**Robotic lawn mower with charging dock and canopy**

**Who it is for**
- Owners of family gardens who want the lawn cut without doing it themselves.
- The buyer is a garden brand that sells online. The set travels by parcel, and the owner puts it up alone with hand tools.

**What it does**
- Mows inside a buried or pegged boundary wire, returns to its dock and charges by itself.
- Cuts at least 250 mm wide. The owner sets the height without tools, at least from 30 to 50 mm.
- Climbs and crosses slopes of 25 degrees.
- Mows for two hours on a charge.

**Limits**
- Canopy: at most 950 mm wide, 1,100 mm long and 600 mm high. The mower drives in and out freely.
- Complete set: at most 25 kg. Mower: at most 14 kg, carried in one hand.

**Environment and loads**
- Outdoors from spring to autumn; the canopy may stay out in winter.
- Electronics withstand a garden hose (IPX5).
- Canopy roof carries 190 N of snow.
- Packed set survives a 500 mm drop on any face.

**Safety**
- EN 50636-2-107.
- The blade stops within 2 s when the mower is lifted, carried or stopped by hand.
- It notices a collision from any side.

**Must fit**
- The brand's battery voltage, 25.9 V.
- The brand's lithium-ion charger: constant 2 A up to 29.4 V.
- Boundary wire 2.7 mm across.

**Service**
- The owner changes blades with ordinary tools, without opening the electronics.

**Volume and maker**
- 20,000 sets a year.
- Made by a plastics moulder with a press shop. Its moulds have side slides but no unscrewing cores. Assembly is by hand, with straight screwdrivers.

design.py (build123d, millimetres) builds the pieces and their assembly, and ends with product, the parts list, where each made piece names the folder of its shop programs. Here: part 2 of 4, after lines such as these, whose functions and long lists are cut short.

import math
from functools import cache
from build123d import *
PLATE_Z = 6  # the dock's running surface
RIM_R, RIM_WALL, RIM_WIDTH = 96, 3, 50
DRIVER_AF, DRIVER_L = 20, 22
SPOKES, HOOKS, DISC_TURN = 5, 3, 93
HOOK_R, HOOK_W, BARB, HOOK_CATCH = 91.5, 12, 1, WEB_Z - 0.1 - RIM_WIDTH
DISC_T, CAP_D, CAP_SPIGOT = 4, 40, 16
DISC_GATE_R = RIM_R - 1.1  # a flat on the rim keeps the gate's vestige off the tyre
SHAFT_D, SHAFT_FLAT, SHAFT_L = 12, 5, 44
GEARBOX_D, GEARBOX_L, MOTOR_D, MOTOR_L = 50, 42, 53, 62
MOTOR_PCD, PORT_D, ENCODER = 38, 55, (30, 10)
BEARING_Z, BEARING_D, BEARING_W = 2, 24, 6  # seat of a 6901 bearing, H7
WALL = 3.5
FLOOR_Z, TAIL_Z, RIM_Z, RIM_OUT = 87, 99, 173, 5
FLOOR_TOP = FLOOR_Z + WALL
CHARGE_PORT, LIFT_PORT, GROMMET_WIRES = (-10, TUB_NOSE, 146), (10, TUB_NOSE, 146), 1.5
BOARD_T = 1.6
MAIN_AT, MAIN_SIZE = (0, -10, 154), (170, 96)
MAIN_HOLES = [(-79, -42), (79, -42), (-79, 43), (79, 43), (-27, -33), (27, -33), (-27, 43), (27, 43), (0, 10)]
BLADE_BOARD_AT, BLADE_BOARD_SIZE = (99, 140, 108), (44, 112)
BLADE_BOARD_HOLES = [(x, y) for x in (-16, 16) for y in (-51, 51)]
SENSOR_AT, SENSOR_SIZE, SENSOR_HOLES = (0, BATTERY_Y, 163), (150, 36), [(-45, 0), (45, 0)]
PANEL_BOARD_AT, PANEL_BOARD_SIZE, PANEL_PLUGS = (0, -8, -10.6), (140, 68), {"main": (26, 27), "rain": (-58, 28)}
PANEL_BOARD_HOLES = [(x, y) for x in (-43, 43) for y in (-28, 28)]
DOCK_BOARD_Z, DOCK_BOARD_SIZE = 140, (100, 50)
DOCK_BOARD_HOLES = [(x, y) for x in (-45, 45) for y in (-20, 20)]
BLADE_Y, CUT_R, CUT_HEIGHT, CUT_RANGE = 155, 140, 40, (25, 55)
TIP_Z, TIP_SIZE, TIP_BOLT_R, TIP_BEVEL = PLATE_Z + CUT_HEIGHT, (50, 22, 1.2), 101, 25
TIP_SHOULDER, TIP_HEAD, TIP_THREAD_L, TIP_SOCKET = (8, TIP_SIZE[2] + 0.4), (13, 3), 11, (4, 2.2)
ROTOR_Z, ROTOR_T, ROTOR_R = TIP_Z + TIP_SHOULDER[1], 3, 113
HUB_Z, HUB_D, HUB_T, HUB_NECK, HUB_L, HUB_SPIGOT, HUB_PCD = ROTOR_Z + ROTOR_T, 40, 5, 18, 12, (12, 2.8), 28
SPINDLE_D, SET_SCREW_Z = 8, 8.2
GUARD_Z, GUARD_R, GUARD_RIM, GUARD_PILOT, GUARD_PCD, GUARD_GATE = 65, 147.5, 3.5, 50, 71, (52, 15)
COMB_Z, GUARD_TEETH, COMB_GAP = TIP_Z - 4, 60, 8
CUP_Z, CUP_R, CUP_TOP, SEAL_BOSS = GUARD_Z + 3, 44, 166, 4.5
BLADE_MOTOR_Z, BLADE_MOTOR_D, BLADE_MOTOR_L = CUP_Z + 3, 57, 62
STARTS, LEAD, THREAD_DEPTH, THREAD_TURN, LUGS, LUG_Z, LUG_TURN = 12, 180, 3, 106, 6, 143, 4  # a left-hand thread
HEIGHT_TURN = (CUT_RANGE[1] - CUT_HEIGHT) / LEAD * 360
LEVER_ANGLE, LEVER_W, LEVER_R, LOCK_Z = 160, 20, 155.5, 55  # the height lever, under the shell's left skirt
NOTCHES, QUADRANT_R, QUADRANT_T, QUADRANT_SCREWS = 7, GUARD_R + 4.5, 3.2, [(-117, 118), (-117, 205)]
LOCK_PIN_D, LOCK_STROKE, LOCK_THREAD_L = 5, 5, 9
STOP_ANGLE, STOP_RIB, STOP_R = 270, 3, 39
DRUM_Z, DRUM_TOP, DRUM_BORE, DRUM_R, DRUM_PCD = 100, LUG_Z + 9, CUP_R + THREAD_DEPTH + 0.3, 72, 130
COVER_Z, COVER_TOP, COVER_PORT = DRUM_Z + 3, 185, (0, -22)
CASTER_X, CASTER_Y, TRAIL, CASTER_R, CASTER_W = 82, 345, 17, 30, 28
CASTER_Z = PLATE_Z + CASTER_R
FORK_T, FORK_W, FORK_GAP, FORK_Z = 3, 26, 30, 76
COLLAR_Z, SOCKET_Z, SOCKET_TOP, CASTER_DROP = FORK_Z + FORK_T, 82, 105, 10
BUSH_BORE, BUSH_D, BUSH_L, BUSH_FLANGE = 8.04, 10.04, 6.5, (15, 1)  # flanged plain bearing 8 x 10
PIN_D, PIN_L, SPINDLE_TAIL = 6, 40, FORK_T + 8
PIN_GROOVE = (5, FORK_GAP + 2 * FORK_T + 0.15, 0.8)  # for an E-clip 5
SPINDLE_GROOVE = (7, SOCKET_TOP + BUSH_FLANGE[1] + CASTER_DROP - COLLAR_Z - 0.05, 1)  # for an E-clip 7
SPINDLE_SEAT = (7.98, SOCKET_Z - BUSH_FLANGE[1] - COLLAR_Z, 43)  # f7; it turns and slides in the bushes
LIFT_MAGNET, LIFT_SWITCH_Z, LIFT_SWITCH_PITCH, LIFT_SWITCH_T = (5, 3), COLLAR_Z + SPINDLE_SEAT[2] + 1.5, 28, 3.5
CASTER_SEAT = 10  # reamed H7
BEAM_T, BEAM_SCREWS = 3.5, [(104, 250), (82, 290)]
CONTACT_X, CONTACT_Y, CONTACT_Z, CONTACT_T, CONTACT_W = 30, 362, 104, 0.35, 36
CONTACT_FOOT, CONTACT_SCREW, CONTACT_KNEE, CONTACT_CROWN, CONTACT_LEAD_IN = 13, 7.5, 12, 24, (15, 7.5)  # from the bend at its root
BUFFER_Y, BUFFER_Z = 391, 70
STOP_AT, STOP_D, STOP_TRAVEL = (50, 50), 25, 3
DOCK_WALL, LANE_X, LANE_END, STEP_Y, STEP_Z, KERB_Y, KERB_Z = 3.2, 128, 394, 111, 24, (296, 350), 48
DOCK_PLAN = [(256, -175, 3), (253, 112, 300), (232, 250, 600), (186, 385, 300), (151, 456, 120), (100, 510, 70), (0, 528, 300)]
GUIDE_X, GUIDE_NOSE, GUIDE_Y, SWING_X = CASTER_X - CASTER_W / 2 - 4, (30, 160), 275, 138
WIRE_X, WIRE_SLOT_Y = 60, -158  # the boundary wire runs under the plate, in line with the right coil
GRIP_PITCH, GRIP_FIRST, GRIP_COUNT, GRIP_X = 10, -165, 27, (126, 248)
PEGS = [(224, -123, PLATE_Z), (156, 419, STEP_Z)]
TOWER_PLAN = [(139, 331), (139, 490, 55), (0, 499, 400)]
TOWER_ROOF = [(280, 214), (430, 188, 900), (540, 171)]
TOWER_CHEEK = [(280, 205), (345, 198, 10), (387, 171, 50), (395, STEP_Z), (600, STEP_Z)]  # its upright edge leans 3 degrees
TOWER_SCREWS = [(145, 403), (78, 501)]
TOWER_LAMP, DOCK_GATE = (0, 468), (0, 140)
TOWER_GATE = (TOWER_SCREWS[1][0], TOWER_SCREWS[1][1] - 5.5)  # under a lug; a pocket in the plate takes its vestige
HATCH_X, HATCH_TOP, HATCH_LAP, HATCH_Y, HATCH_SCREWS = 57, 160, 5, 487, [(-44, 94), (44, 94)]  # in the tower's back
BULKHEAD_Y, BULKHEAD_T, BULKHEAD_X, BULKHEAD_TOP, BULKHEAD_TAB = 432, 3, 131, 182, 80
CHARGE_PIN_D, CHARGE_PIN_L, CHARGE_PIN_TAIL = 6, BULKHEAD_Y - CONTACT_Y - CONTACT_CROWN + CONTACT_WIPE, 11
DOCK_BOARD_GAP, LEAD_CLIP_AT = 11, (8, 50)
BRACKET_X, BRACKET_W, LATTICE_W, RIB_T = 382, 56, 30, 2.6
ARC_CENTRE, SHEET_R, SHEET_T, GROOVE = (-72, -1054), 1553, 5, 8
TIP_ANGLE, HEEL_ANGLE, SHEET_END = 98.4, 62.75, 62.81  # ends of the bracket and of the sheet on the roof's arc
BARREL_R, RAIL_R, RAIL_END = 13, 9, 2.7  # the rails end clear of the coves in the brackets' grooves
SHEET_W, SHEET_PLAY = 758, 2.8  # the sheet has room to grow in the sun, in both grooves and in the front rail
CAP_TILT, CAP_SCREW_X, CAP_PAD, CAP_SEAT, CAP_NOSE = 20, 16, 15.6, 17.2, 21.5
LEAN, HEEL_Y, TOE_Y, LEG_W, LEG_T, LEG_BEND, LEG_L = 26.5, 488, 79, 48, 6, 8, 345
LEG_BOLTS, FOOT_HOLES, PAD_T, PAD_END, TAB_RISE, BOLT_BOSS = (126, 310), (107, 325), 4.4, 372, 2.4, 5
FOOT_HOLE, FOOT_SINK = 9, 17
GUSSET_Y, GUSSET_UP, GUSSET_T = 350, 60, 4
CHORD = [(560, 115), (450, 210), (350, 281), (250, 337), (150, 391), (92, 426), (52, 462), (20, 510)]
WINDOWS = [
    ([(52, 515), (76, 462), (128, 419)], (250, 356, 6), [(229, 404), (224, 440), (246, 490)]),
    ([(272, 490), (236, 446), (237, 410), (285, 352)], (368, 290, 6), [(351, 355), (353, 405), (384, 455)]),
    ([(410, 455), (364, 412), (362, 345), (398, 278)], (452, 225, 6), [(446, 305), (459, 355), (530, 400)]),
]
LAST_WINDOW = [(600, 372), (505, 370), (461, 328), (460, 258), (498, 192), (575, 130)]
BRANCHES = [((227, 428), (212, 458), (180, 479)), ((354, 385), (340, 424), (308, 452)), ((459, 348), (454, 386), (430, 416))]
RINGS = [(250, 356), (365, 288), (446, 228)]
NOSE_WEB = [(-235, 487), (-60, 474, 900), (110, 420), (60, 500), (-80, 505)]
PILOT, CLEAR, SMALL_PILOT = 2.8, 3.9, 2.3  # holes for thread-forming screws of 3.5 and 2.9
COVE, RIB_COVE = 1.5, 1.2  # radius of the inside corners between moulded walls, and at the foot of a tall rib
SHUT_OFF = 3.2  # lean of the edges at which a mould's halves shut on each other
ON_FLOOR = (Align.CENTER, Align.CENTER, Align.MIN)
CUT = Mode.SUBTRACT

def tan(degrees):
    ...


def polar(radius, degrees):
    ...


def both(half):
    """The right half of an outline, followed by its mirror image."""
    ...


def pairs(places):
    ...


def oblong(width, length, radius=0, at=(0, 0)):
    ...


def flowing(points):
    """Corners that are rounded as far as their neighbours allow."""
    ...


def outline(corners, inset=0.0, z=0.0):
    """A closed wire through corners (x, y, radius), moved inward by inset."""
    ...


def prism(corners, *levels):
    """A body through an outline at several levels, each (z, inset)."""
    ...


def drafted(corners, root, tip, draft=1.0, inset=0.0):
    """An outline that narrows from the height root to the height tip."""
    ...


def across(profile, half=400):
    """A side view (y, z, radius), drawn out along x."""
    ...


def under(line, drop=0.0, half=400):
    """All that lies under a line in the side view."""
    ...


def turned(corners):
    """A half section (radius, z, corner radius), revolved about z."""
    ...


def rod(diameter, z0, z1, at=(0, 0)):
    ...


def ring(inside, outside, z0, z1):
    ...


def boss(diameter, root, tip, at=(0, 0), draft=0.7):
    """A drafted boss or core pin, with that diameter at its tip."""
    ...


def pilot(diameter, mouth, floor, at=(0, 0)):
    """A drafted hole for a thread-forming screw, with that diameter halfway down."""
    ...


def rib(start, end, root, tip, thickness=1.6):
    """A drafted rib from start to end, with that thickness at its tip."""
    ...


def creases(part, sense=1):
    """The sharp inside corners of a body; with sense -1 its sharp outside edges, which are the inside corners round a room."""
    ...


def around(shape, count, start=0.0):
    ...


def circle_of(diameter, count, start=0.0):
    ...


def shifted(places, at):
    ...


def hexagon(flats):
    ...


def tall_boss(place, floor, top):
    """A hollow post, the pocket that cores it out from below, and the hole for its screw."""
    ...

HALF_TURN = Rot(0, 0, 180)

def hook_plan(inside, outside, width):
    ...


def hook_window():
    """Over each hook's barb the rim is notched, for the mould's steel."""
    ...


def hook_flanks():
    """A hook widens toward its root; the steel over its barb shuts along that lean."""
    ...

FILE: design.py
@cache
def make_wheel_disc():
    gap = [(29, 0, 3), (48, -11.5, 8), (83, -36, 3), (92, 0, 85), (83, 36, 3), (48, 11.5, 8)]
    fork = [(36, 0, 4), (47, -9, 8), (89, -11.5, 3), (89, 11.5, 3), (47, 9, 8)]
    with BuildPart() as disc:
        add(turned([(CAP_SPIGOT / 2, 0), (RIM_R - 0.5, 0), (RIM_R - 0.7, DISC_T, 1.8), (CAP_D / 2 + 2.8, DISC_T), (CAP_D / 2 + 1.8, DISC_T + 0.8), (CAP_D / 2 + 0.2, DISC_T + 0.8),
                    (CAP_D / 2 + 0.1, DISC_T - 1.5), (CAP_SPIGOT / 2, DISC_T - 1.5)]))
        # Five forked spokes stand between the sunk fields.
        add(around(prism(gap, (DISC_T - 2, 2.2), (DISC_T + 0.1, 0)), SPOKES, DISC_TURN + 180 / SPOKES) + around(prism(fork, (DISC_T - 2, 2.2), (DISC_T + 0.1, 0)), SPOKES, DISC_TURN), mode=CUT)
        leg = prism(hook_plan(HOOK_R - 2.6, HOOK_R + BARB, HOOK_W + 4), (HOOK_CATCH - 4, 1), (HOOK_CATCH - 1, 0.15), (1, -0.15))
        add(around(leg & hook_flanks(), HOOKS, DISC_TURN))
        add(around(hook_window(), HOOKS, DISC_TURN), mode=CUT)
        add(drafted(hook_plan(-RIM_R - 2, -DISC_GATE_R, 30), 0, DISC_T, -2), mode=CUT)
    return disc.part


def make_wheel_cap():
    r = CAP_SPIGOT / 2 - 0.1
    with BuildPart() as cap:
        add(turned([(0, 0), (r - 1.6, 0), (r - 1.5, -3), (r - 0.4, -3), (r, -2.4), (r, 0), (CAP_D / 2, 0), (CAP_D / 2 - 0.1, 1.9, 1), (0, 1.9)]))
    return cap.part


# ---------------------------------------------------------------- Cutter, built about the blade's axis
def helical(section, radius, start, turn):
    """A section (radius, z), screwed through turn degrees from the height start."""
    path = Edge.make_helix(LEAD, LEAD * turn / 360, radius, center=(0, 0, start), lefthand=True)
    return Solid.sweep(Face(Plane.XZ * outline([(r, z + start) for r, z in section])), path, is_frenet=True)


def guard_screws(turn=0):
    return circle_of(GUARD_PCD, 3, turn + 60)


@cache
def make_motor_cup():
    crest, start, pilot_r = CUP_R + THREAD_DEPTH, LUG_Z - LEAD * THREAD_TURN / 720, GUARD_PILOT / 2
    with BuildPart() as cup:
        body = turned([(4.6, BLADE_MOTOR_Z), (4.6, CUP_Z), (8, CUP_Z), (8, CUP_Z - SEAL_BOSS), (10.4, CUP_Z - SEAL_BOSS), (10.5, CUP_Z),
                       (pilot_r - 1.7, CUP_Z), (pilot_r - 1.6, CUP_Z - 2.5), (pilot_r - 0.4, CUP_Z - 2.5), (pilot_r, CUP_Z - 2), (pilot_r, CUP_Z), (CUP_R, CUP_Z, 1), (CUP_R, CUP_TOP),
                       (CUP_R - 2.2, CUP_TOP), (CUP_R - 3.1, BLADE_MOTOR_Z, COVE), (31, BLADE_MOTOR_Z), (30.9, BLADE_MOTOR_Z + 2.5), (28.9, BLADE_MOTOR_Z + 2.5), (28.7, BLADE_MOTOR_Z)])
        add(Rot(0, 0, 180 / STARTS) * body)
        # Twelve-start thread: 10 degrees give 5 mm of cutting height.
        thread = helical([(CUP_R - 0.5, -3.7), (crest, -1.2), (crest, 1.2), (CUP_R - 0.5, 3.7)], CUP_R, start, THREAD_TURN)
        thread &= rod(2 * crest + 2, start + 4, 2 * LUG_Z - start - 4)
        add(around(thread, STARTS, 180 / STARTS + THREAD_TURN / 2))
        add([boss(7, CUP_Z + 1, CUP_Z + 13, p) for p in guard_screws(LEVER_ANGLE)])
        add(Rot(0, 0, STOP_ANGLE) * rib((STOP_R - 1.5, 0), (CUP_R - 1.5, 0), CUP_Z + 1, CUP_TOP, STOP_RIB))
        add([pilot(PILOT, CUP_Z, CUP_Z + 11.2, p) for p in guard_screws(LEVER_ANGLE)] + [rod(4.5, CUP_Z, BLADE_MOTOR_Z, p) for p in circle_of(MOTOR_PCD, 4, 45)], mode=CUT)
    return cup.part


@cache
def make_height_drum():
    foot, wall = FLOOR_TOP + 1.6, DRUM_BORE + 3.7
    with BuildPart() as drum:
        add(turned([(DRUM_BORE + 0.5, foot), (wall + 0.4, foot), (wall + 0.6, DRUM_Z, COVE), (DRUM_R, DRUM_Z), (DRUM_R - 0.1, COVER_Z), (wall + 0.4, COVER_Z, COVE),
                    (wall - 0.1, DRUM_TOP), (DRUM_BORE + 0.3, DRUM_TOP), (DRUM_BORE, LUG_Z)]))
        # Six lugs run in the cup's thread.
        lug = helical([(CUP_R + 0.3, -4.1), (DRUM_BORE + 1, -6.95), (DRUM_BORE + 1, 6.95), (CUP_R + 0.3, 4.1)], CUP_R, LUG_Z - LEAD * LUG_TURN / 720, LUG_TURN)
        add(around(lug, LUGS, LUG_TURN / 2))
        add([rod(CLEAR, DRUM_Z, COVER_Z, p) for p in circle_of(DRUM_PCD, LUGS)], mode=CUT)
    return drum.part


def cover_body(depth):
    return turned([(0, COVER_Z - depth), (58.5 - depth, COVER_Z - depth), (56.5 - depth, COVER_TOP - depth, 4 - depth), (0, COVER_TOP - depth)])


@cache
def make_cutter_cover():
    """Closes the cutter's well. The ends of a curved wall inside it stop the cup's rib."""
    root, ceiling, tip = COVER_TOP - 1, COVER_TOP - 2.6, CUP_TOP - 27
    ends = [[tuple(Vector(r, side * (STOP_RIB / 2 + 0.05)).rotate(Axis.Z, STOP_ANGLE + side * HEIGHT_TURN))[:2] for r in (25, 60)] for side in (-1, 1)]
    sweep = drafted([*ends[0], polar(90, STOP_ANGLE), *reversed(ends[1])], tip, root, 0.55, -(root - tip) * tan(0.55))
    with BuildPart() as cover:
        add([cover_body(0), turned([(50, COVER_Z), (DRUM_R, COVER_Z), (DRUM_R - 0.1, COVER_Z + 3), (50, COVER_Z + 3)])])
        fillet(creases(cover.part), COVE)
        add([turned([(r - 0.9, COVER_TOP - 1), (r + 0.9, COVER_TOP - 1), (r + 0.8, COVER_TOP + 4), (r - 0.8, COVER_TOP + 4)]) for r in (36, 51)])
        add(around(rib((36, 0), (51, 0), COVER_TOP - 1, COVER_TOP + 3.5), 8, 22.5) + around(rib((57, 0), (DRUM_R - 2, 0), COVER_Z + 1, COVER_Z + 14), LUGS, 30)
            + [rib((x, -35), (x, 35), COVER_TOP - 1, COVER_TOP + 3.5) for x in (-10, 10)] + [rib((-10, y), (10, y), COVER_TOP - 1, COVER_TOP + 3) for y in (-11, 11)])
        add(cover_body(COVER_TOP - ceiling), mode=CUT)
        wall = both([(3.2, root), (3.2, ceiling), (1.4, ceiling, 1.2), (1, tip)])
        add(turned([(STOP_R + r, *rest) for r, *rest in wall]) - sweep)
        add([rod(CLEAR, COVER_Z, COVER_Z + 3, p) for p in circle_of(DRUM_PCD, LUGS)] + [rod(13, COVER_TOP - 3, COVER_TOP, COVER_PORT)], mode=CUT)
    return cover.part


def make_wiper():
    with BuildPart() as wiper:
        with BuildSketch():
            Circle(CUP_R + 10)
            Circle(CUP_R - 0.25, mode=CUT)
        extrude(amount=2)
    return wiper.part


def guard_body(depth):
    rim = depth * GUARD_RIM / 3
    return turned([(0, 36 - depth), (GUARD_R + 0.15 - rim, 36 - depth), (GUARD_R - 0.35 - rim, GUARD_Z - 4 - depth, 5 - depth), (95, CUP_Z - depth, 20), (0, CUP_Z - depth)])


def comb_gaps():
    """The rim is closed behind the lever."""
    return around(drafted(hook_plan(GUARD_R - 8.4, GUARD_R + 4, COMB_GAP), COMB_Z - 1, GUARD_Z - 8, SHUT_OFF), GUARD_TEETH)[2:-1]


LOCK = Pos(LEVER_R, 0, LOCK_Z) * Rot(0, 90, 0)  # on the guard; z points outward


@cache
def make_blade_guard(thread=8):
    """Its lever lies along its own x."""
    half, inside = LEVER_W / 2, GUARD_R - GUARD_RIM
    with BuildPart() as guard:
        add(guard_body(0))
        add(around(rib((CUP_R + 3, 0), (88, 0), CUP_Z - 1, CUP_Z + 2.8, 1.8), 12, GUARD_GATE[1]) + [boss(3.6, CUP_Z - 1, CUP_Z + 2.8, polar(*GUARD_GATE))])
        add([guard_body(3), rod(2 * GUARD_R + 10, 30, COMB_Z)], mode=CUT)
        # Above the blades a gusset backs each tooth, which then bears 200 N
        gusset = [(inside + 1, ROTOR_Z + 2), (inside - 1.5, ROTOR_Z + 2), (inside - 8, GUARD_Z - 4.5), (inside - 3, GUARD_Z - 5), (inside + 1, GUARD_Z - 9)]
        add(around(Plane.XZ * prism(gusset, (-2, 0), (2, 0)) & rib((inside - 10, 0), (inside + 2, 0), GUARD_Z, ROTOR_Z + 2, 2), GUARD_TEETH, 180 / GUARD_TEETH))
        add(comb_gaps(), mode=CUT)
        # The lever passes under the quadrant, and carries the index plunger outside it
        upright = Plane.YZ * prism(both([(half, COMB_Z), (half - 2, LOCK_Z + 7.5, 7)]), (0, 0), (200, 0)) & drafted(hook_plan(LEVER_R - 0.25, LEVER_R + 3.5, 40), COMB_Z, LOCK_Z + 8, 0.6)
        add([drafted(hook_plan(inside + 1, LEVER_R + 1, LEVER_W + 0.4), COMB_Z, COMB_Z + 3.5), upright, LOCK * boss(13, 2, LOCK_THREAD_L)])
        add([LOCK * rod(thread, -1, LOCK_THREAD_L), rod(GUARD_PILOT + 0.3, GUARD_Z, CUP_Z), *(rod(CLEAR, GUARD_Z, CUP_Z, p) for p in guard_screws())], mode=CUT)
    return guard.part


def make_blade_hub():
    spigot, drop = HUB_SPIGOT
    with BuildPart() as hub:
        with BuildSketch(Plane.XZ):
            Polygon((0, -drop), (spigot / 2, -drop), (spigot / 2, 0), (HUB_D / 2, 0), (HUB_D / 2, HUB_T), (HUB_NECK / 2, HUB_T), (HUB_NECK / 2, HUB_L), (0, HUB_L), align=None)
        revolve(axis=Axis.Z)
        Hole(SPINDLE_D / 2)
        with PolarLocations(HUB_PCD / 2, 3, 60):
            Hole(2)
        add(Plane.YZ * rod(4, 0, HUB_NECK, (0, SET_SCREW_Z)), mode=CUT)
    return hub.part


ROTOR_ARM = [(27, -27, 22), (ROTOR_R, -12, 6), (ROTOR_R, 12, 6)]


def rotor_plan():
    return [(*tuple(Vector(x, y).rotate(Axis.Z, 90 * k))[:2], r) for k in range(4) for x, y, r in ROTOR_ARM]


def make_blade_rotor():
    """Light enough for the shorted motor to stop it within two seconds."""
    with BuildPart() as rotor:
        add(prism(rotor_plan(), (0, 0), (ROTOR_T, 0)))
        Hole(HUB_SPIGOT[0] / 2 + 0.1)
        with PolarLocations(HUB_PCD / 2, 3, 60):
            Hole(4.5 / 2)
        with PolarLocations(TIP_BOLT_R, 4):
            Hole(5.3 / 2)
    return rotor.part


def make_blade_tip():
    """It swings freely on its screw's shoulder. Its end is an arc about that, so it never reaches past the cut."""
    length, width, thick = TIP_SIZE
    reach, bevel = CUT_R - TIP_BOLT_R, thick / tan(TIP_BEVEL)
    with BuildPart() as tip:
        with BuildSketch(Plane.YZ.offset(reach - length)):
            Polygon((-width / 2, 0), (width / 2, 0), (width / 2 - bevel, thick), (bevel - width / 2, thick), align=None)
        extrude(amount=length)
        Cylinder(reach, 4 * thick, rotation=(0, 0, 180), mode=Mode.INTERSECT)
        Hole(TIP_SHOULDER[0] / 2 + 0.1)
    return tip.part


def tip_screw_profile(thread=5):
    (d, long), (head, high), r = TIP_SHOULDER, TIP_HEAD, thread / 2
    return [(0, -TIP_THREAD_L), (r, -TIP_THREAD_L), (r, -1.2), (2.5, -1), (2.5, 0), (d / 2, 0), (d / 2, long), (head / 2, long), (head / 2, long + 1.2), (4, long + high), (0, long + high)]


def make_tip_screw():
    """Its shoulder is drawn tight on the rotor, and leaves the tip 0.4 of play."""
    flats, depth = TIP_SOCKET
    with BuildPart() as part:
        add(turned(tip_screw_profile()))
        add(hex_socket(flats, TIP_SHOULDER[1] + TIP_HEAD[1], depth), mode=CUT)
    return part.part


# ---------------------------------------------------------------- Casters and charging contacts
BEAM_PLAN = [(114, 240, 6), (110, 335, 40), (94, 368, 20), (48, 392, 15)]
BEAM_BACK = [(92, 240, 6), (66, 296, 30)]


def contact_screws():
    return pairs([(CONTACT_X, CONTACT_Y - CONTACT_SCREW)])


def lift_switch_screws():
    return pairs([(CASTER_X + side * LIFT_SWITCH_PITCH / 2, CASTER_Y) for side in (-1, 1)])


def quadrant():
    """A curved wall round the guard, with a notch for each cutting height. Over each notch stands a tick, longer for longer grass."""
    foot, reach, rise = FLOOR_Z - BEAM_T, HEIGHT_TURN + 3.5, CUT_RANGE[1] - CUT_HEIGHT
    inner, outer, low = QUADRANT_R - QUADRANT_T / 2, QUADRANT_R + QUADRANT_T / 2, LOCK_Z - rise - 10
    lean = (foot - low) * tan(0.8)
    section = [(GUARD_R - 26, foot), (inner - lean, foot, COVE), (inner, low), (outer, low), (outer + lean, foot), (outer + lean - 0.1, FLOOR_Z), (GUARD_R - 25.9, FLOOR_Z)]
    wall = Solid.revolve(Face(Plane.XZ * outline(section)), 2 * reach, Axis.Z).rotate(Axis.Z, -reach)
    wall &= drafted([(0, 0), polar(220, -reach + 0.1), polar(220, reach - 0.1)], FLOOR_Z, low, 0.55)
    wall = wall.split(Plane((0, 0, LOCK_Z - 6), z_dir=(0, rise, polar(QUADRANT_R, HEIGHT_TURN)[1])), Keep.TOP)
    cuts = []
    for k in range(NOTCHES):
        share = 2 * k / (NOTCHES - 1) - 1
        z, turn = LOCK_Z + share * rise, Rot(0, 0, -share * HEIGHT_TURN)
        cuts += [turn * prism(hook_plan(inner - 2, outer + 2, LOCK_PIN_D + 0.4), (z - 9, -0.1), (z + 3.2, 0.03)),
                 turn * prism(hook_plan(outer - 0.5, outer + 2, 1.2), (z, -0.1), (z + 6 + k, 0.05))]
    return Rot(0, 0, LEVER_ANGLE) * wall.cut(*cuts)


@cache
def make_caster_beam():
    foot, sockets = FLOOR_Z - BEAM_T, pairs([(CASTER_X, CASTER_Y)])
    (x, rear), _ = QUADRANT_SCREWS
    with BuildPart() as beam:
        add(drafted(both(BEAM_BACK[::-1] + BEAM_PLAN), foot, FLOOR_Z, 2))
        # Its left arm runs on, and carries the height quadrant.
        add([drafted([(x + 8, rear - 8, 6), (x + 8, 256), (x - 9, 236), (x - 9, rear - 8, 6)], foot, FLOOR_Z, 2), Pos(0, BLADE_Y) * quadrant()])
        add([boss(15.6, foot + 1, SOCKET_TOP, p) for p in sockets] + [boss(15.9, foot + 1, SOCKET_Z, p) for p in sockets] + [boss(6, foot + 1, foot - 6, p) for p in contact_screws()])
        add([rib((-CASTER_X - LIFT_SWITCH_PITCH / 2, CASTER_Y), (CASTER_X + LIFT_SWITCH_PITCH / 2, CASTER_Y), foot + 1, SOCKET_TOP - 3, 2.2)]
            + [rib((side * (CASTER_X - 4), CASTER_Y + 5), (side * 56, 382), foot + 1, FLOOR_Z + 8, 2) for side in (-1, 1)]
            + [rib((x + side * (CONTACT_W / 2 + 1.1), CONTACT_Y - CONTACT_FOOT), (x + side * (CONTACT_W / 2 + 1.1), CONTACT_Y - 2), foot + 1, FLOOR_Z + 2) for x in (-CONTACT_X, CONTACT_X) for side in (-1, 1)])
        # Posts for the lift switches
        posts = [tall_boss(p, foot, LIFT_SWITCH_Z) for p in lift_switch_screws()]
        add([post for post, *_ in posts])
        # Lugs that meet the dock's buffers
        add([s for x, y in contact_screws() for s in (rib((x - 13, BUFFER_Y - 1.6), (x + 13, BUFFER_Y - 1.6), foot + 1, BUFFER_Z - 4, 3),
                                                      rib((x, y + 2), (x, BUFFER_Y - 2), foot + 1, BUFFER_Z + 2, 2))])
        # Seats of the spindles' bushes
        r = CASTER_SEAT / 2
        seats = turned([(0, SOCKET_Z), (5.5, SOCKET_Z), (r, SOCKET_Z + 5.5 - r), (r, SOCKET_TOP - 5.5 + r), (5.5, SOCKET_TOP), (0, SOCKET_TOP)])
        add([Pos(*p) * seats for p in sockets] + [s for _, *holes in posts for s in holes] + [rod(CLEAR, foot, FLOOR_Z, p) for p in pairs(BEAM_SCREWS) + QUADRANT_SCREWS]
            + [pilot(SMALL_PILOT, FLOOR_Z, foot - 6, p) for p in contact_screws()], mode=CUT)
    return beam.part


FORK_CHEEK = [(FORK_W / 2, FORK_Z + FORK_T), (-FORK_W / 2, FORK_Z + FORK_T), (-FORK_W / 2, FORK_Z - 8, 6), (-TRAIL - 13, CASTER_Z - 9, 7), (-TRAIL + 7, CASTER_Z - 9, 7), (FORK_W / 2, FORK_Z - 14, 6)]

def make_caster_fork():
    half = FORK_GAP / 2
    with BuildPart() as fork:
        add(Plane.XZ * prism([*both([(half + FORK_T, 0), (half + FORK_T, COLLAR_Z, 2 * FORK_T)]), *both([(half, 0), (half, FORK_Z, FORK_T)])[::-1]], (-40, 0), (40, 0)))
        add(across(FORK_CHEEK), mode=Mode.INTERSECT)
        add([rod(6.2, FORK_Z, COLLAR_Z), Plane.YZ * rod(PIN_D + 0.2, -30, 30, (-TRAIL, CASTER_Z))], mode=CUT)
    return fork.part


def spindle_profile(thread=6, stock=0):
    seat, start, end = SPINDLE_SEAT
    r, tail, pocket = seat / 2 + stock, thread / 2, LIFT_MAGNET[0] / 2 + 0.05
    return [(0, -SPINDLE_TAIL), (tail, -SPINDLE_TAIL), (tail, -1), (3, -0.7), (3, 0), (5.2, 0), (5.2, start), (r, start), (r, end - 0.3), (r - 0.3, end),
            (pocket, end), (pocket, end - LIFT_MAGNET[1]), (0, end - LIFT_MAGNET[1])]


def make_caster_spindle():
    d, z, width = SPINDLE_GROOVE
    with BuildPart() as spindle:
        add(turned(spindle_profile()))
        add(ring(d, 9, z, z + width), mode=CUT)
    return spindle.part


def make_caster_wheel():
    half, bore = CASTER_W / 2, PIN_D / 2 + 0.12
    upper = [(CASTER_R - 0.1, half - 6, 14), (CASTER_R - 0.9, half, 0.8), (CASTER_R - 2.8, half), (CASTER_R - 3, 1.3), (bore + 2.8, 1.3), (bore + 2.5, half + 0.6), (bore + 0.14, half + 0.6)]
    with BuildPart() as wheel:
        add(turned([(CASTER_R, 0), *upper, (bore, 0), *((c[0], -c[1], *c[2:]) for c in reversed(upper))]))
    return wheel.part


PIN_PROFILE = [(0, -2), (4.7, -2), (5, -1.7), (5, 0), (PIN_D / 2, 0), (PIN_D / 2, PIN_L - 0.5), (PIN_D / 2 - 0.5, PIN_L), (0, PIN_L)]


def make_caster_pin():
    d, z, width = PIN_GROOVE
    with BuildPart() as pin:
        add(turned(PIN_PROFILE))
        add(ring(d, 8, z, z + width), mode=CUT)
    return pin.part


def contact_path():
    """The corners of the leaf's middle line, and the radius of its bends. The crown reaches 0.3 into the pin."""
    radius, (out, down) = 4 * CONTACT_T, CONTACT_LEAD_IN
    top = CONTACT_Z - CHARGE_PIN_D / 2 - FLOOR_Z + 0.15
    return [(-CONTACT_FOOT, CONTACT_T / 2), (0, CONTACT_T / 2), (0, CONTACT_KNEE), (CONTACT_CROWN, top), (CONTACT_CROWN + out, top - down)], radius


def make_contact_leaf():
    """The dock's pin rides up its lead-in and slides over its crown, which presses with 4 N and doesn't push the mower back. Its arm lies level with the pin, so that friction can't wedge it."""
    corners, radius = contact_path()
    with BuildPart() as leaf:
        with BuildSketch(Plane.YZ):
            with BuildLine():
                FilletPolyline(*corners, radius=radius + CONTACT_T / 2)
            trace(line_width=CONTACT_T)
        extrude(amount=CONTACT_W / 2, both=True)
        add(rod(3.2, 0, CONTACT_T, (0, -CONTACT_SCREW)), mode=CUT)
    return leaf.part


# ---------------------------------------------------------------- Circuit boards
def bare_board(size, holes):
    with BuildPart() as board:
        with BuildSketch():
            RectangleRounded(*size, 2)
            with Locations(*holes):
                Circle(3.2 / 2, mode=CUT)
        extrude(amount=BOARD_T)
    return board.part


def make_main_board():
    return bare_board(MAIN_SIZE, MAIN_HOLES)


def make_blade_board():
    return bare_board(BLADE_BOARD_SIZE, BLADE_BOARD_HOLES)


def make_sensor_board():
    return bare_board(SENSOR_SIZE, SENSOR_HOLES)


def make_panel_board():
    return bare_board(PANEL_BOARD_SIZE, PANEL_BOARD_HOLES)


def make_dock_board():
    return bare_board(DOCK_BOARD_SIZE, DOCK_BOARD_HOLES)


# ---------------------------------------------------------------- Dock
def dock_body(depth):
    """The dock's plate, that far under its top: a low, level apron, a lane with a wedge for the casters, a deck and two kerbs."""
    lane = [(300, -220), (300, STEP_Y), (LANE_X, STEP_Y, 10), (LANE_X, 190, 200), (SWING_X, 260, 200), (SWING_X, LANE_END, 20),
            (GUIDE_X, LANE_END, 6), (GUIDE_X, GUIDE_Y, 60), (*GUIDE_NOSE, 16)]
    terraces = [(-220, STEP_Z), (KERB_Y[0] - 1, STEP_Z), (KERB_Y[0], KERB_Z, 2), (KERB_Y[1], KERB_Z, 4), (KERB_Y[1] + 22, STEP_Z), (600, STEP_Z)]
    with BuildPart() as body:
        add(prism(both(DOCK_PLAN), (-depth, depth), (60, depth + 5)))
        add(under(terraces, depth), mode=Mode.INTERSECT)
        add([prism(both(lane), (PLATE_Z - depth, -depth), (70, -depth - 2.5)), prism(oblong(2 * CASTER_X, 800), (STEP_Z - depth, 0), (70, 0))], mode=CUT)
    return body.part


def wire_channel():
    return prism(oblong(5, 800, 0, (WIRE_X, 170)), (0, 0), (PLATE_Z - DOCK_WALL, 0.3))


@cache
def make_dock_plate():
    pegs, feet = pairs(PEGS), pairs(TOWER_SCREWS)
    with BuildPart() as plate:
        add(dock_body(0))
        add(dock_body(DOCK_WALL), mode=CUT)
        # Ribs under the apron and the deck
        ends = {0: GUIDE_NOSE[1] + 2, CASTER_X: LANE_END + 2, 148: STEP_Y - 3, 187: STEP_Y - 3}
        ribs = [rib((x, -180), (x, end), PLATE_Z - 2, 0, 2) for x, end in sorted({*pairs(ends.items())})]
        ribs += [rib((-260, y), (260, y), PLATE_Z - 2, 0, 2) for y in (-100, 0)]
        ribs += [rib((-260, y), (260, y), STEP_Z - 1.5, 0, 1.8) for y in (175, 235, 470)] + [rib((-GUIDE_X, 325), (GUIDE_X, 325), STEP_Z - 1.5, 0, 1.8)]
        inside = dock_body(DOCK_WALL / 2)
        add([r & inside for r in ribs] + [boss(7.5, STEP_Z - 1, STEP_Z - 13, p) for p in feet] + [boss(19, z - 1, z - 5.5, (x, y)) for x, y, z in pegs] + [boss(4.4, PLATE_Z - 2, 0, DOCK_GATE)])
        # The boundary wire's way under the plate, and the slot through which it is lined up
        add([wire_channel(), prism(oblong(6, 20, 0.5, (WIRE_X, WIRE_SLOT_Y)), (1, 0.1), (PLATE_Z, 0))], mode=CUT)
        # Grooves for the wheels' grip
        x0, x1 = GRIP_X
        add([prism(oblong(x1 - x0, 4.4, 0, (side * (x0 + x1) / 2, GRIP_FIRST + k * GRIP_PITCH)), (PLATE_Z - 1.2, 0.8), (PLATE_Z + 0.1, 0)) for side in (-1, 1) for k in range(GRIP_COUNT)], mode=CUT)
        add([s for x, y, z in pegs for s in (boss(14, z + 1, z - 2.8, (x, y), 5), rod(8, z - 6, z, (x, y)))] + [pilot(PILOT, STEP_Z, STEP_Z - 13, p) for p in feet], mode=CUT)
        add([prism(oblong(21, BULKHEAD_T + 0.5, 0, (x, BULKHEAD_Y + BULKHEAD_T / 2)), (STEP_Z - 4, 0), (STEP_Z + 1, 0)) for x in (-BULKHEAD_TAB, BULKHEAD_TAB)], mode=CUT)
        add(boss(4.6, STEP_Z + 1, STEP_Z - 0.8, TOWER_GATE, 10), mode=CUT)
    return plate.part


def tower_body(depth):
    with BuildPart() as body:
        add(prism(both(TOWER_PLAN), (10 - depth, depth), (220, depth + 4.5)))
        add(under(TOWER_ROOF, depth), mode=Mode.INTERSECT)
        fillet([e for e in body.edges() if e.bounding_box().min.Z > 150 and e.bounding_box().size.Y > 0.01], 10 - depth)
    return body.part


def tower_top(y):
    """Height of the tower's roof behind its bend."""
    (y0, z0, _), (y1, z1) = TOWER_ROOF[1:]
    return z0 + (y - y0) * (z1 - z0) / (y1 - y0)


def back_notch(half, top, inset=0.0):
    """An opening in the tower's back, from the foot up."""
    return Plane.XZ.offset(-530) * prism(both([(half + 2, 10), (half + 2 - (top - 10) * tan(SHUT_OFF), top, 5)]), (-80, inset), (50, inset))


@cache
def make_dock_tower():
    with BuildPart() as tower:
        add(tower_body(0))
        add([drafted(oblong(*size, 5, (x, y)), STEP_Z, STEP_Z + 3) for (x, y), size in zip(pairs(TOWER_SCREWS), [(21, 13)] * 2 + [(14, 22)] * 2)])
        add(tower_body(3), mode=CUT)
        add([under(TOWER_CHEEK), back_notch(HATCH_X, HATCH_TOP)], mode=CUT)
        # Ribs that hold the bulkhead's top edge
        add([rib((-100, y), (100, y), tower_top(y) - 2, BULKHEAD_TOP - 6) for y in (BULKHEAD_Y - 1.2, BULKHEAD_Y + BULKHEAD_T + 1.2)]
            + [rib((x, BULKHEAD_Y - 1), (x, BULKHEAD_Y + BULKHEAD_T + 1), tower_top(BULKHEAD_Y) - 2, BULKHEAD_TOP + 0.1) for x in (-BULKHEAD_TAB, BULKHEAD_TAB)])
        # The sunk field with the lamp
        field = drafted([(-70, 540), (-66, 478, 10), (-30, 454, 20), (30, 454, 20), (66, 478, 10), (70, 540)], 215, 160)
        add(field.cut(under(TOWER_ROOF, 0.8)), mode=CUT)
        add([rod(5.05, 160, 215, TOWER_LAMP), *(rod(CLEAR, STEP_Z, STEP_Z + 3, p) for p in pairs(TOWER_SCREWS))], mode=CUT)
    return tower.part


def tower_wall(depth):
    """The tower's walls without its roof."""
    return prism(both(TOWER_PLAN), (-32, depth - 0.9), (220, depth + 4.5))


def make_terminal_cover():
    """Closes the hatch to the dock's sockets. The supply's lead and the boundary wire come in at its foot."""
    half, top = HATCH_X + HATCH_LAP, HATCH_TOP + HATCH_LAP
    rim = both([(half + 2, STEP_Z + 0.3), (half, top, 8)])
    with BuildPart() as cover:
        add(tower_wall(-3) - tower_wall(-0.1))
        add(Plane.XZ * drafted(rim, -HATCH_Y, -HATCH_Y - 20), mode=Mode.INTERSECT)
        add([Plane.XZ * boss(11, -HATCH_Y - 20, -HATCH_Y, p) & tower_wall(-1.5) for p in HATCH_SCREWS])
        add([Plane.XZ * s for p in HATCH_SCREWS for s in (boss(6.6, -HATCH_Y - 20, -HATCH_Y - 3, p), rod(3.3, -HATCH_Y - 3, -HATCH_Y, p))] + [back_notch(12, STEP_Z + 12)], mode=CUT)
    return cover.part


BULKHEAD = Pos(0, BULKHEAD_Y, 0) * Rot(-90, 0, 0) * HALF_TURN  # its own y is up, its own z points into the tower


def make_bulkhead():
    """Carries the pins, the board, the terminal cover and the clip for the leads from outside. Its two buffers stop the mower."""
    reach = BUFFER_Y - BULKHEAD_Y
    edge = [(BULKHEAD_TAB - 10, STEP_Z), (BULKHEAD_TAB - 10, STEP_Z - 6), (BULKHEAD_TAB + 10, STEP_Z - 6), (BULKHEAD_TAB + 10, STEP_Z), (BULKHEAD_X + 4, STEP_Z), (BULKHEAD_X + 0.5, BULKHEAD_TOP, 8)]
    holes = shifted(DOCK_BOARD_HOLES, (0, DOCK_BOARD_Z))
    with BuildPart() as wall:
        add(prism(both(edge), (0, 0), (BULKHEAD_T, 0)))
        add([rib((x - i, BUFFER_Z - j), (x + i, BUFFER_Z + j), 1, reach, 2.2) for x in (-CONTACT_X, CONTACT_X) for i, j in ((7, 0), (0, 6))])
        fillet(creases(wall.part).filter_by_position(Axis.Z, reach, -1), COVE)
        fillet(creases(wall.part).filter_by_position(Axis.Z, -1, 1), COVE)
        add([boss(6, 1, DOCK_BOARD_GAP, p) for p in [*holes, LEAD_CLIP_AT]] + [rib((x, STEP_Z + 6), (x, BULKHEAD_TOP - 12), 1, 10) for x in (-110, -65, 65, 110)] + [rib((-110, 80), (110, 80), 1, 9)])
        posts = [tall_boss(p, 0, HATCH_Y - BULKHEAD_Y) for p in HATCH_SCREWS]
        add([post for post, *_ in posts])
        add([s for _, *cores in posts for s in cores], mode=CUT)
        add([pilot(SMALL_PILOT, DOCK_BOARD_GAP, 1.6, p) for p in [*holes, LEAD_CLIP_AT]] + [rod(4.2, 0, BULKHEAD_T, p) for p in pairs([(CONTACT_X, CONTACT_Z)])], mode=CUT)
    return wall.part


def charge_pin_profile(thread=4):
    r, tail = CHARGE_PIN_D / 2, thread / 2
    return [(0, -CHARGE_PIN_TAIL), (tail, -CHARGE_PIN_TAIL), (tail, -1), (2, -0.8), (2, 0), (5, 0), (5, 2.5), (r, 2.5), (r, CHARGE_PIN_L - 1), (r - 1, CHARGE_PIN_L), (0, CHARGE_PIN_L)]


def make_charge_pin():
    with BuildPart() as pin:
        add(turned(charge_pin_profile()))
    return pin.part


# ---------------------------------------------------------------- Canopy: a bracket's own x is the product's y, its own y is up
ARC = Pos(*ARC_CENTRE)
LEG = Pos(HEEL_Y, 0) * Rot(0, 0, 90 - LEAN)  # x runs up the leg's back, y through it toward the entrance
TIP = ARC * Rot(0, 0, TIP_ANGLE) * Pos(SHEET_R, 0) * Rot(0, 0, -90)  # x runs along the roof, y is square to it
HEEL = ARC * Rot(0, 0, SHEET_END) * Pos(SHEET_R, 0) * Rot(0, 0, -90)
CHIN = TIP * Rot(0, 0, CAP_TILT)
CAP = CHIN * Rot(0, -90, 0)  # z points out of the entrance, and a little down


def two_sided(corners, width, inset=0.0, sense=1):
    """Drafted both ways from the parting at z = 0; sense is -1 for a window."""
    lean = sense * width / 2 * tan(0.7)
    return prism(corners, (-width / 2, inset + lean), (0, inset), (width / 2, inset + lean))


def splined(body):
    """The same body with spline faces, which keep a long, narrow cove true in the tool."""
    return body.transform_geometry(Matrix())


def coved(wall, web):
    """A wall with a strip of the web that it stands on, and the coves between them."""
    body = wall + web
    return splined(body.fillet(COVE, creases(body)))


def arched(face, start, end):
    """A section (radius, z), swept along the roof's arc."""
    return ARC * Rot(0, 0, start) * Solid.revolve(Plane.XZ * face, end - start, Axis.Z)


def window_plans():
    return [[left[0], *flowing(left[1:]), corner, *flowing(right[:-1]), right[-1]] for left, corner, right in WINDOWS] + [[LAST_WINDOW[0], *flowing(LAST_WINDOW[1:-1]), LAST_WINDOW[-1], (700, 200)]]


def branch(points):
    arc = Edge.make_three_point_arc(*points)
    section = Plane(arc @ 0, x_dir=(0, 0, 1), z_dir=arc % 0) * outline([(-LATTICE_W / 2 + 0.5, -1.4), (0, -1.6), (LATTICE_W / 2 - 0.5, -1.4), (LATTICE_W / 2 - 0.5, 1.4), (0, 1.6), (-LATTICE_W / 2 + 0.5, 1.4)])
    return Solid.sweep(Face(section), arc)


def leg_bolt_holes():
    return [LEG * (Plane.XZ * rod(8.5, -LEG_T - PAD_T - BOLT_BOSS - 8, 0, (u, 0))) for u in LEG_BOLTS]


def field(below_groove, off_leg):
    """The room for the bracket's lattice, between the roof and the leg."""
    return ARC * rod(2 * (SHEET_R - GROOVE / 2 - below_groove), -20, 20) & LEG * prism(oblong(1600, 800, 0, (300, 400 + LEG_T + off_leg)), (-20, 0), (20, 0))


def pockets(room):
    """A pocket in each side of the bracket's web, with a cove round its floor."""
    pocket = (room & field(2.8, PAD_T - 0.2)).solid()
    pocket = splined(pocket.fillet(COVE, pocket.edges().group_by(Axis.Z)[0]))
    return [pocket, pocket.mirror(Plane.XY)]


@cache
def moulded_bracket():
    """The bracket before it is drilled for the end cap."""
    half, g = BRACKET_W / 2, GROOVE / 2
    top, low = SHEET_R + g + 3, SHEET_R - g - 3
    band = Face(outline([(top, 0), (top - 0.35, half), (low + 0.35, half), (low, 0), (low + 0.35, -half), (top - 0.35, -half)]))
    ridge = Face(outline([(top + 1.2, 1.4), (top - 0.6, 2), (top - 0.6, -2), (top + 1.2, -1.4)]))
    groove = Face(outline([(SHEET_R + g + 0.1, half + 1), (SHEET_R + g - 0.2, 1.6), (SHEET_R - g + 0.2, 1.6), (SHEET_R - g - 0.1, half + 1)]))
    groove = splined(arched(groove, HEEL_ANGLE - 0.4, TIP_ANGLE))
    chord = [CHORD[0], *flowing(CHORD[1:-1]), CHORD[-1], (700, 520), (700, 115)]
    with BuildPart() as lattice:
        # A web with a flange round each window
        add(two_sided(chord, LATTICE_W))
        add(pockets(prism(chord, (1.6, RIB_T), (17, RIB_T - 0.2))), mode=CUT)
        add([coved(two_sided(plan, LATTICE_W, -RIB_T), prism(plan, (-1.5, -RIB_T - 2), (1.5, -RIB_T - 2))) for plan in window_plans()])
        add([Pos(*p) * turned([(0, -14), (11.3, -14), (11.5, -1.5, COVE), (13.1, -1.5), (13.1, 1.5), (11.5, 1.5, COVE), (11.3, 14), (0, 14)]) for p in RINGS])
        add([two_sided(plan, LATTICE_W + 2, 0, -1) for plan in window_plans()] + [Pos(*p) * turned([(0, -17), (8.3, -17), (8, 0), (8.3, 17), (0, 17)]) for p in RINGS], mode=CUT)
        nose = prism(NOSE_WEB, (-3.2, 0), (3.2, 0)) - prism(chord, (-4, 1), (4, 1))
        nose -= pockets(prism(oblong(370, 120, 0, (-75, 460)), (1.5, 0), (5, 0)) - prism(chord, (0, 0.15), (6, 0.15)))
        add([nose, *(branch(points) for points in BRANCHES)])
        add(field(1.5, 2), mode=Mode.INTERSECT)
    with BuildPart() as bracket:
        # The band with the barrel at its tip, and a groove for the roof in each side
        add([arched(band, HEEL_ANGLE - 0.3, TIP_ANGLE), TIP * turned([(0, -half), (BARREL_R - 0.3, -half), (BARREL_R, 0), (BARREL_R - 0.3, half), (0, half)])])
        add([groove, groove.mirror(Plane.XY)], mode=CUT)
        # The pad that is bolted to the leg, with its thicker tab, rib and boss
        first, second = LEG_BOLTS
        pad, tab = (Plane.YZ * prism([(LEG_T, 0), (LEG_T + 0.26, -half), (LEG_T + t - 0.26, -half), (LEG_T + t, 0), (LEG_T + t - 0.26, half), (LEG_T + 0.26, half)], (60, 0), (400, 0))
                    for t in (PAD_T, PAD_T + TAB_RISE))
        pad += tab & two_sided(oblong(100, 40, 0, (first - 30, 0)), BRACKET_W + 2)
        pad &= Plane.XZ * prism([(first - 29, -half - 1, 28.5), (PAD_END, -half - 1, 5), (PAD_END, half + 1, 5), (first - 29, half + 1, 28.5)], (-20, 0), (0, 0))
        add(LEG * pad)
        fillet([edge for edge in creases(bracket.part) if edge.center().X > 0 and edge.center().Y > CHORD[1][1]], COVE)
        face = LEG_T + PAD_T
        crest = face + BOLT_BOSS - 0.5
        spine = [(first + 22, face - 1), (PAD_END - 14, face - 1), (PAD_END - 20, face + 22), (second + 16, face + 7, 15), (second + 10, crest), (first + 22, crest)]
        foot = both([(1.4, 2), (1.4, -0.1, COVE), (3.2, -0.1), (3.2, -1)])  # the rib's coves, on the pad and under the band
        root = Plane.YZ * prism([(face + h, z, *r) for z, h, *r in foot], (first + 22, 0), (PAD_END - 16, 0))
        add([lattice.part, arched(ridge, HEEL_ANGLE - 0.3, TIP_ANGLE)])
        add(arched(Face(outline([(low - h, z, *r) for z, h, *r in foot])), HEEL_ANGLE - 0.05, HEEL_ANGLE + 0.6))
        add([LEG * s for s in (root, prism(spine, (-1.5, 0), (1.5, 0)), Plane.XZ * rod(15, -face - BOLT_BOSS, -face + 1, (second, 0)))])
        add(leg_bolt_holes(), mode=CUT)
        # The grip ribs at both ends, and the sockets for the front rail
        add(CHIN * two_sided(oblong(5, 6.4, 0, (2.5 - CAP_PAD, 0)), 2 * CAP_SCREW_X + 9))  # thread for the cap's screws
        angles = [TIP_ANGLE - 0.75 - 0.3 * k for k in range(5)] + [HEEL_ANGLE + 0.3 * k for k in range(1, 4)]
        add([ARC * Rot(0, 0, a) * Pos(top - 0.4, 0) * turned([(0, 1 - half), (1.6, 1 - half), (1.9, 0), (1.6, half - 1), (0, half - 1)]) for a in angles])
        add([TIP * turned([(0, s * 1.5), (RAIL_R + 0.15, s * 1.5, COVE), (RAIL_R + 0.42, s * (half + 1)), (0, s * (half + 1))]) for s in (-1, 1)], mode=CUT)
    return bracket.part


@cache
def make_canopy_bracket():
    with BuildPart() as bracket:
        add(moulded_bracket())
        add([CAP * rod(SMALL_PILOT, RAIL_R - 2, CAP_PAD + 1, (x, 0)) for x in (-CAP_SCREW_X, CAP_SCREW_X)], mode=CUT)
    return bracket.part


def end_cap_body(depth):
    with BuildPart() as body:
        add(prism([(-28, -17, 5), (0, -20, 60), (28, -17, 5), (28, 8.5, 5), (-28, 8.5, 5)], (-depth, depth), (32, depth + 4)))
        add(Plane.XZ * rod(2 * (70 - depth), -40, 40, (0, CAP_NOSE - 70)), mode=Mode.INTERSECT)
        add(under([(-26, 2), (0, 28), (20, 28)], depth, 40), mode=Mode.INTERSECT)
    return body.part


def make_end_cap():
    screws = pairs([(CAP_SCREW_X, 0)])
    with BuildPart() as cap:
        add(end_cap_body(0))
        add(end_cap_body(2.4), mode=CUT)
        add([boss(9.5, 30, CAP_PAD - 0.12, p) & end_cap_body(1.2) for p in screws])
        add([boss(6.2, 31, CAP_SEAT, p) for p in screws] + [rod(3.3, 5, CAP_SEAT, p) for p in screws] + [Plane.YZ * rod(2 * BARREL_R, -40, 40)], mode=CUT)
    return cap.part


def leg_profile():
    """The leg from the side: foot, bend and upright."""
    up, out = Vector(*polar(1, 90 - LEAN)), Vector(*polar(1, 180 - LEAN))
    heel = Vector(HEEL_Y, 0)
    knee = heel + Vector(-LEG_T * tan(45 - LEAN / 2), LEG_T)
    end = heel + up * LEG_L
    return [(TOE_Y, 0), (HEEL_Y, 0, LEG_BEND + LEG_T), (end.X, end.Y), tuple(end + out * LEG_T)[:2], (knee.X, knee.Y, LEG_BEND), (TOE_Y, LEG_T)]


def make_canopy_leg():
    with BuildPart() as leg:
        add(prism(leg_profile(), (-LEG_W / 2, 0), (LEG_W / 2, 0)))
        add(leg_bolt_holes(), mode=CUT)
        with Locations(*(Plane((y, LEG_T, 0), z_dir=(0, 1, 0)) for y in FOOT_HOLES)):
            CounterSinkHole(FOOT_HOLE / 2, FOOT_SINK / 2, LEG_T, 90)
    return leg.part


def gusset_plan():
    knee = leg_profile()[4]
    tip = shifted([polar(GUSSET_UP - LEG_T, 90 - LEAN)], knee)[0]
    return [(GUSSET_Y, LEG_T), (*knee[:2], LEG_BEND + 2), tip, (tip[0] - 4, tip[1] + 2), (GUSSET_Y, LEG_T + 3)]


def make_leg_gusset():
    with BuildPart() as gusset:
        add(prism(gusset_plan(), (0, 0), (GUSSET_T, 0)))
    return gusset.part


RAIL_L = 2 * (BRACKET_X - RAIL_END)
LIP = SHEET_T / 2 + 0.1  # half the slot that takes the sheet
LIP_DROP = 0.12  # sheet and groove fall away along their arc


def front_rail_section():
    with BuildSketch() as section:
        Circle(RAIL_R)
        with Locations((0, -LIP_DROP)):
            Rectangle(26, 2 * LIP + 2.2, align=(Align.MIN, Align.CENTER))
        Circle(RAIL_R - 1.4, mode=CUT)
        with Locations((RAIL_R, -LIP_DROP)):
            Rectangle(20, 2 * LIP, align=(Align.MIN, Align.CENTER), mode=CUT)
    return section.sketch


def make_front_rail():
    with BuildPart() as rail:
        extrude(front_rail_section(), RAIL_L / 2, both=True)
        add([Rot(0, 0, CAP_TILT) * (Plane.YZ * rod(SMALL_PILOT, -RAIL_R - 1, -RAIL_R + 3, (0, side * (BRACKET_X - CAP_SCREW_X)))) for side in (-1, 1)], mode=CUT)
    return rail.part


def rear_rail_section():
    with BuildSketch() as section:
        with Locations((1.5, 0)):
            Rectangle(17, 2 * LIP + 2.2, align=(Align.MAX, Align.CENTER))
        fillet(section.vertices().group_by(Axis.X)[-1], 1)
        Rectangle(17, 2 * LIP, align=(Align.MAX, Align.CENTER), mode=CUT)
    return section.sketch


def make_rear_rail():
    with BuildPart() as rail:
        extrude(rear_rail_section(), RAIL_L / 2, both=True)
    return rail.part


def make_roof_sheet():
    """Twin-wall polycarbonate, bent cold into the brackets' grooves."""
    flutes = 75
    pitch = SHEET_W / flutes
    with BuildSketch() as section:
        with Locations((SHEET_R, 0)):
            Rectangle(SHEET_T, SHEET_W)
            with GridLocations(0, pitch, 1, flutes):
                Rectangle(SHEET_T - 1.2, pitch - 0.6, mode=CUT)
    with BuildPart() as sheet:
        add(arched(section.face(), SHEET_END, TIP_ANGLE - math.degrees((RAIL_R + SHEET_PLAY) / SHEET_R)))
    return sheet.part


# ---------------------------------------------------------------- Bought parts
def screw(d, length, head, point=0.12):
    """A shank under a head that is given as a half section."""
    tip = [(0, -length), (d * (0.5 - point if point < 0.5 else 0.1), -length), (d / 2, d * point - length), (d / 2, 0)]
    return turned([*tip, *head, (0, head[-1][1])])


def hex_socket(flats, top, depth):
    return prism(hexagon(flats), (top - depth, 0), (top, 0))


def cross_recess(d, top):
    return [prism(oblong(*size), (top - 0.45 * d, 0), (top, 0)) for size in ((d, 0.22 * d), (0.22 * d, d))]


def make_tapping_screw(d, length):
    head, high = 1.89 * d, 0.83 * d
    with BuildPart() as part:
        add(screw(d, length, [(head / 2, 0), (head / 2, 0.58 * high), (0.34 * head, high)], 0.8))
        add(cross_recess(d, high), mode=CUT)
    return part.part


def make_pan_screw(d, length):
    with BuildPart() as part:
        add(screw(d, length, [(0.93 * d, 0), (0.93 * d, 0.36 * d), (0.53 * d, 0.8 * d)]))
        add(cross_recess(0.9 * d, 0.8 * d), mode=CUT)
    return part.part


def make_button_screw(d, length):
    with BuildPart() as part:
        add(screw(d, length, [(0.95 * d, 0), (0.95 * d, 0.1 * d), (0.78 * d, 0.33 * d), (0.38 * d, 0.55 * d)]))
        add(hex_socket(0.6 * d, 0.55 * d, 0.33 * d), mode=CUT)
    return part.part


def make_set_screw(d, length):
    with BuildPart() as part:
        add(turned([(0, -length), (0.38 * d, -length), (d / 2, 0.12 * d - length), (d / 2, 0), (0, 0)]))
        add(hex_socket(d / 2, 0, d / 2), mode=CUT)
    return part.part


FLATS = {3: 5.5, 4: 7, 5: 8, 6: 10, 8: 13}


def hex_head(d, high):
    r, edge = FLATS[d] / 2, FLATS[d] * 0.06
    return prism(hexagon(FLATS[d]), (0, 0), (high, 0)) & turned([(0, 0), (r, 0), (r * 1.17, edge), (r * 1.17, high - edge), (r, high), (0, high)])


def make_hex_bolt(d, length):
    with BuildPart() as part:
        add([hex_head(d, {4: 2.8, 8: 5.3}[d]), screw(d, length, [(d / 2 + 0.1, 0), (d / 2 + 0.1, 1)])])
    return part.part


def make_nut(d, high, collar=0):
    with BuildPart() as part:
        add([hex_head(d, high), *([rod(FLATS[d] - 0.6, high, high + collar)] if collar else [])])
        Hole(d / 2)
    return part.part


def make_ring(inside, outside, high):
    """Washers, seals and the rings of bearings."""
    with BuildPart() as part:
        add(ring(inside, outside, 0, high))
    return part.part


def make_e_clip(groove, outside, thick):
    with BuildPart() as clip:
        with BuildSketch():
            Circle(outside / 2)
            Circle(groove / 2, mode=CUT)
            Rectangle(outside, 0.84 * groove, align=(Align.MIN, Align.CENTER), mode=CUT)
        extrude(amount=thick)
    return clip.part


def make_vent_membrane():
    with BuildPart() as patch:
        Cylinder(8, 0.3, align=ON_FLOOR)
    return patch.part


def make_gearmotor():
    back, (cap, deep) = -GEARBOX_L - MOTOR_L, ENCODER
    with BuildPart() as case:
        add(turned([(0, back - deep), (cap / 2, back - deep, 1), (cap / 2, back), (MOTOR_D / 2, back, 2), (MOTOR_D / 2, back + 6), (MOTOR_D / 2 - 0.4, back + 6), (MOTOR_D / 2 - 0.4, -GEARBOX_L - 6),
                    (MOTOR_D / 2, -GEARBOX_L - 6), (MOTOR_D / 2, -GEARBOX_L), (GEARBOX_D / 2, -GEARBOX_L), (GEARBOX_D / 2, 0), (11.95, 0), (11.95, BEARING_Z), (10.2, BEARING_Z), (10.2, 0),
                    (SHAFT_D / 2 + 0.03, 0), (SHAFT_D / 2 + 0.03, -14), (0, -14)]))
        add([rod(4, -10, 0, p) for p in circle_of(MOTOR_PCD, 4, 45)], mode=CUT)
    return case.part


def motor_shaft(d, flat, z0, z1, flat_from, tapped):
    with BuildPart() as shaft:
        add(rod(d, z0, z1))
        add([prism(oblong(10, 20, 0, (flat + 5, 0)), (flat_from, 0), (z1, 0)), rod(tapped, z1, z1 - math.copysign(14, z1 - z0))], mode=CUT)
    return shaft.part


def make_gearmotor_shaft():
    return motor_shaft(SHAFT_D, SHAFT_FLAT, -14, SHAFT_L, SHAFT_L - DRIVER_L, 5)


def make_blade_motor():
    r = BLADE_MOTOR_D / 2
    with BuildPart() as case:
        add(turned([(SPINDLE_D / 2 + 0.03, 0), (r, 0), (r, 10), (r - 0.5, 10), (r - 0.5, BLADE_MOTOR_L - 10), (r, BLADE_MOTOR_L - 10), (r, BLADE_MOTOR_L, 3), (0, BLADE_MOTOR_L), (0, 50), (SPINDLE_D / 2 + 0.03, 50)]))
        add([rod(4, 0, 8, p) for p in circle_of(MOTOR_PCD, 4, 45)], mode=CUT)
    return case.part


BLADE_SHAFT_END = HUB_Z - HUB_SPIGOT[1] - BLADE_MOTOR_Z


def make_blade_motor_shaft():
    return motor_shaft(SPINDLE_D - 0.02, 3.5, 50, BLADE_SHAFT_END, HUB_Z + HUB_L - BLADE_MOTOR_Z, 4)


def make_block(size, radius=0.5):
    """The battery pack and the display."""
    with BuildPart() as block:
        Box(*size, align=ON_FLOOR)
        fillet(block.edges().filter_by(Axis.Y), radius)
    return block.part


def make_stop_switch():
    with BuildPart() as body:
        add(turned([(4.1, 2), (11, 2, 0.8), (11, 0), (8, 0), (8, -14), (7.5, -14), (7.5, -32), (0, -32), (0, -8 - STOP_TRAVEL), (5.1, -8 - STOP_TRAVEL), (5.1, -6), (4.1, -6)]))
    return body.part


def make_stop_button():
    r = STOP_D / 2
    with BuildPart() as head:
        add(turned([(0, -8), (5, -8), (5, -6), (4, -6), (4, 2 + STOP_TRAVEL), (r, 2 + STOP_TRAVEL, 0.5), (r, 9.5, 2), (0, 10)]))
    return head.part


def make_rocker_switch():
    with BuildPart() as switch:
        add([prism(oblong(21, 15), (0, 0), (2, 0)), prism(oblong(19, 12.7), (-11, 0), (0, 0)), prism(oblong(7.8, 4.8), (-17.1, 0), (-11, 0))])
        add(Plane.XZ * prism([(-8.3, 2), (8.3, 2), (8.3, 5), (-8.3, 3)], (-5, 0), (5, 0)))
    return switch.part


def make_grommet():
    with BuildPart() as grommet:
        add(turned([(0, -1.5), (6, -1.5), (6, 0), (5, 0), (5, WALL), (5.5, WALL), (4.3, WALL + 2), (0, WALL + 2)]))
        with Locations(*pairs([(GROMMET_WIRES, 0)])):
            Hole(2.1 / 2)
    return grommet.part


def make_cable_clip():
    with BuildPart() as clip:
        add(Plane.XZ * prism([(-4, 0), (5, 0), (5, -3), (16, -3), (16, 1.5), (-4, 1.5)], (-4, 0), (4, 0)))
        add([rod(3.3, 0, 1.5), Plane.XZ * prism(oblong(9, 2.2, 0, (10.5, -0.8)), (-4, 0), (4, 0))], mode=CUT)
    return clip.part

def make_lead_clip():
    with BuildPart() as clip:
        add([prism(oblong(14, 8, 0, (-2.5, 0)), (0, 0), (1.6, 0)), Plane.XZ * rod(9, -4, 4, (-9, 2))])
        add([rod(3.3, 0, 1.6), Plane.XZ * rod(6.4, -4, 4, (-9, 2))], mode=CUT)
    return clip.part


def make_lamp():
    with BuildPart() as lamp:
        add([turned([(0, 0), (2.9, 0), (2.9, 1), (2.5, 1), (2.5, 8.6, 2.45), (0, 8.6)]), *(prism(oblong(0.5, 0.5, 0, (x, 0)), (-4, 0), (0, 0)) for x in (-1.27, 1.27))])
    return lamp.part


def make_magnet(d, thick):
    with BuildPart() as magnet:
        Cylinder(d / 2, thick, align=ON_FLOOR)
    return magnet.part


def make_bush():
    flange, thick = BUSH_FLANGE
    with BuildPart() as bush:
        add(turned([(BUSH_BORE / 2, -thick), (flange / 2, -thick), (flange / 2, 0), (BUSH_D / 2, 0), (BUSH_D / 2, BUSH_L - 0.5), (BUSH_D / 2 - 0.3, BUSH_L), (BUSH_BORE / 2, BUSH_L)]))
    return bush.part


def make_lift_switch():
    with BuildPart() as switch:
        with BuildSketch():
            RectangleRounded(LIFT_SWITCH_PITCH + 8, 11, 2)
            with GridLocations(LIFT_SWITCH_PITCH, 0, 2, 1):
                Circle(3.2 / 2, mode=CUT)
        extrude(amount=LIFT_SWITCH_T)
    return switch.part
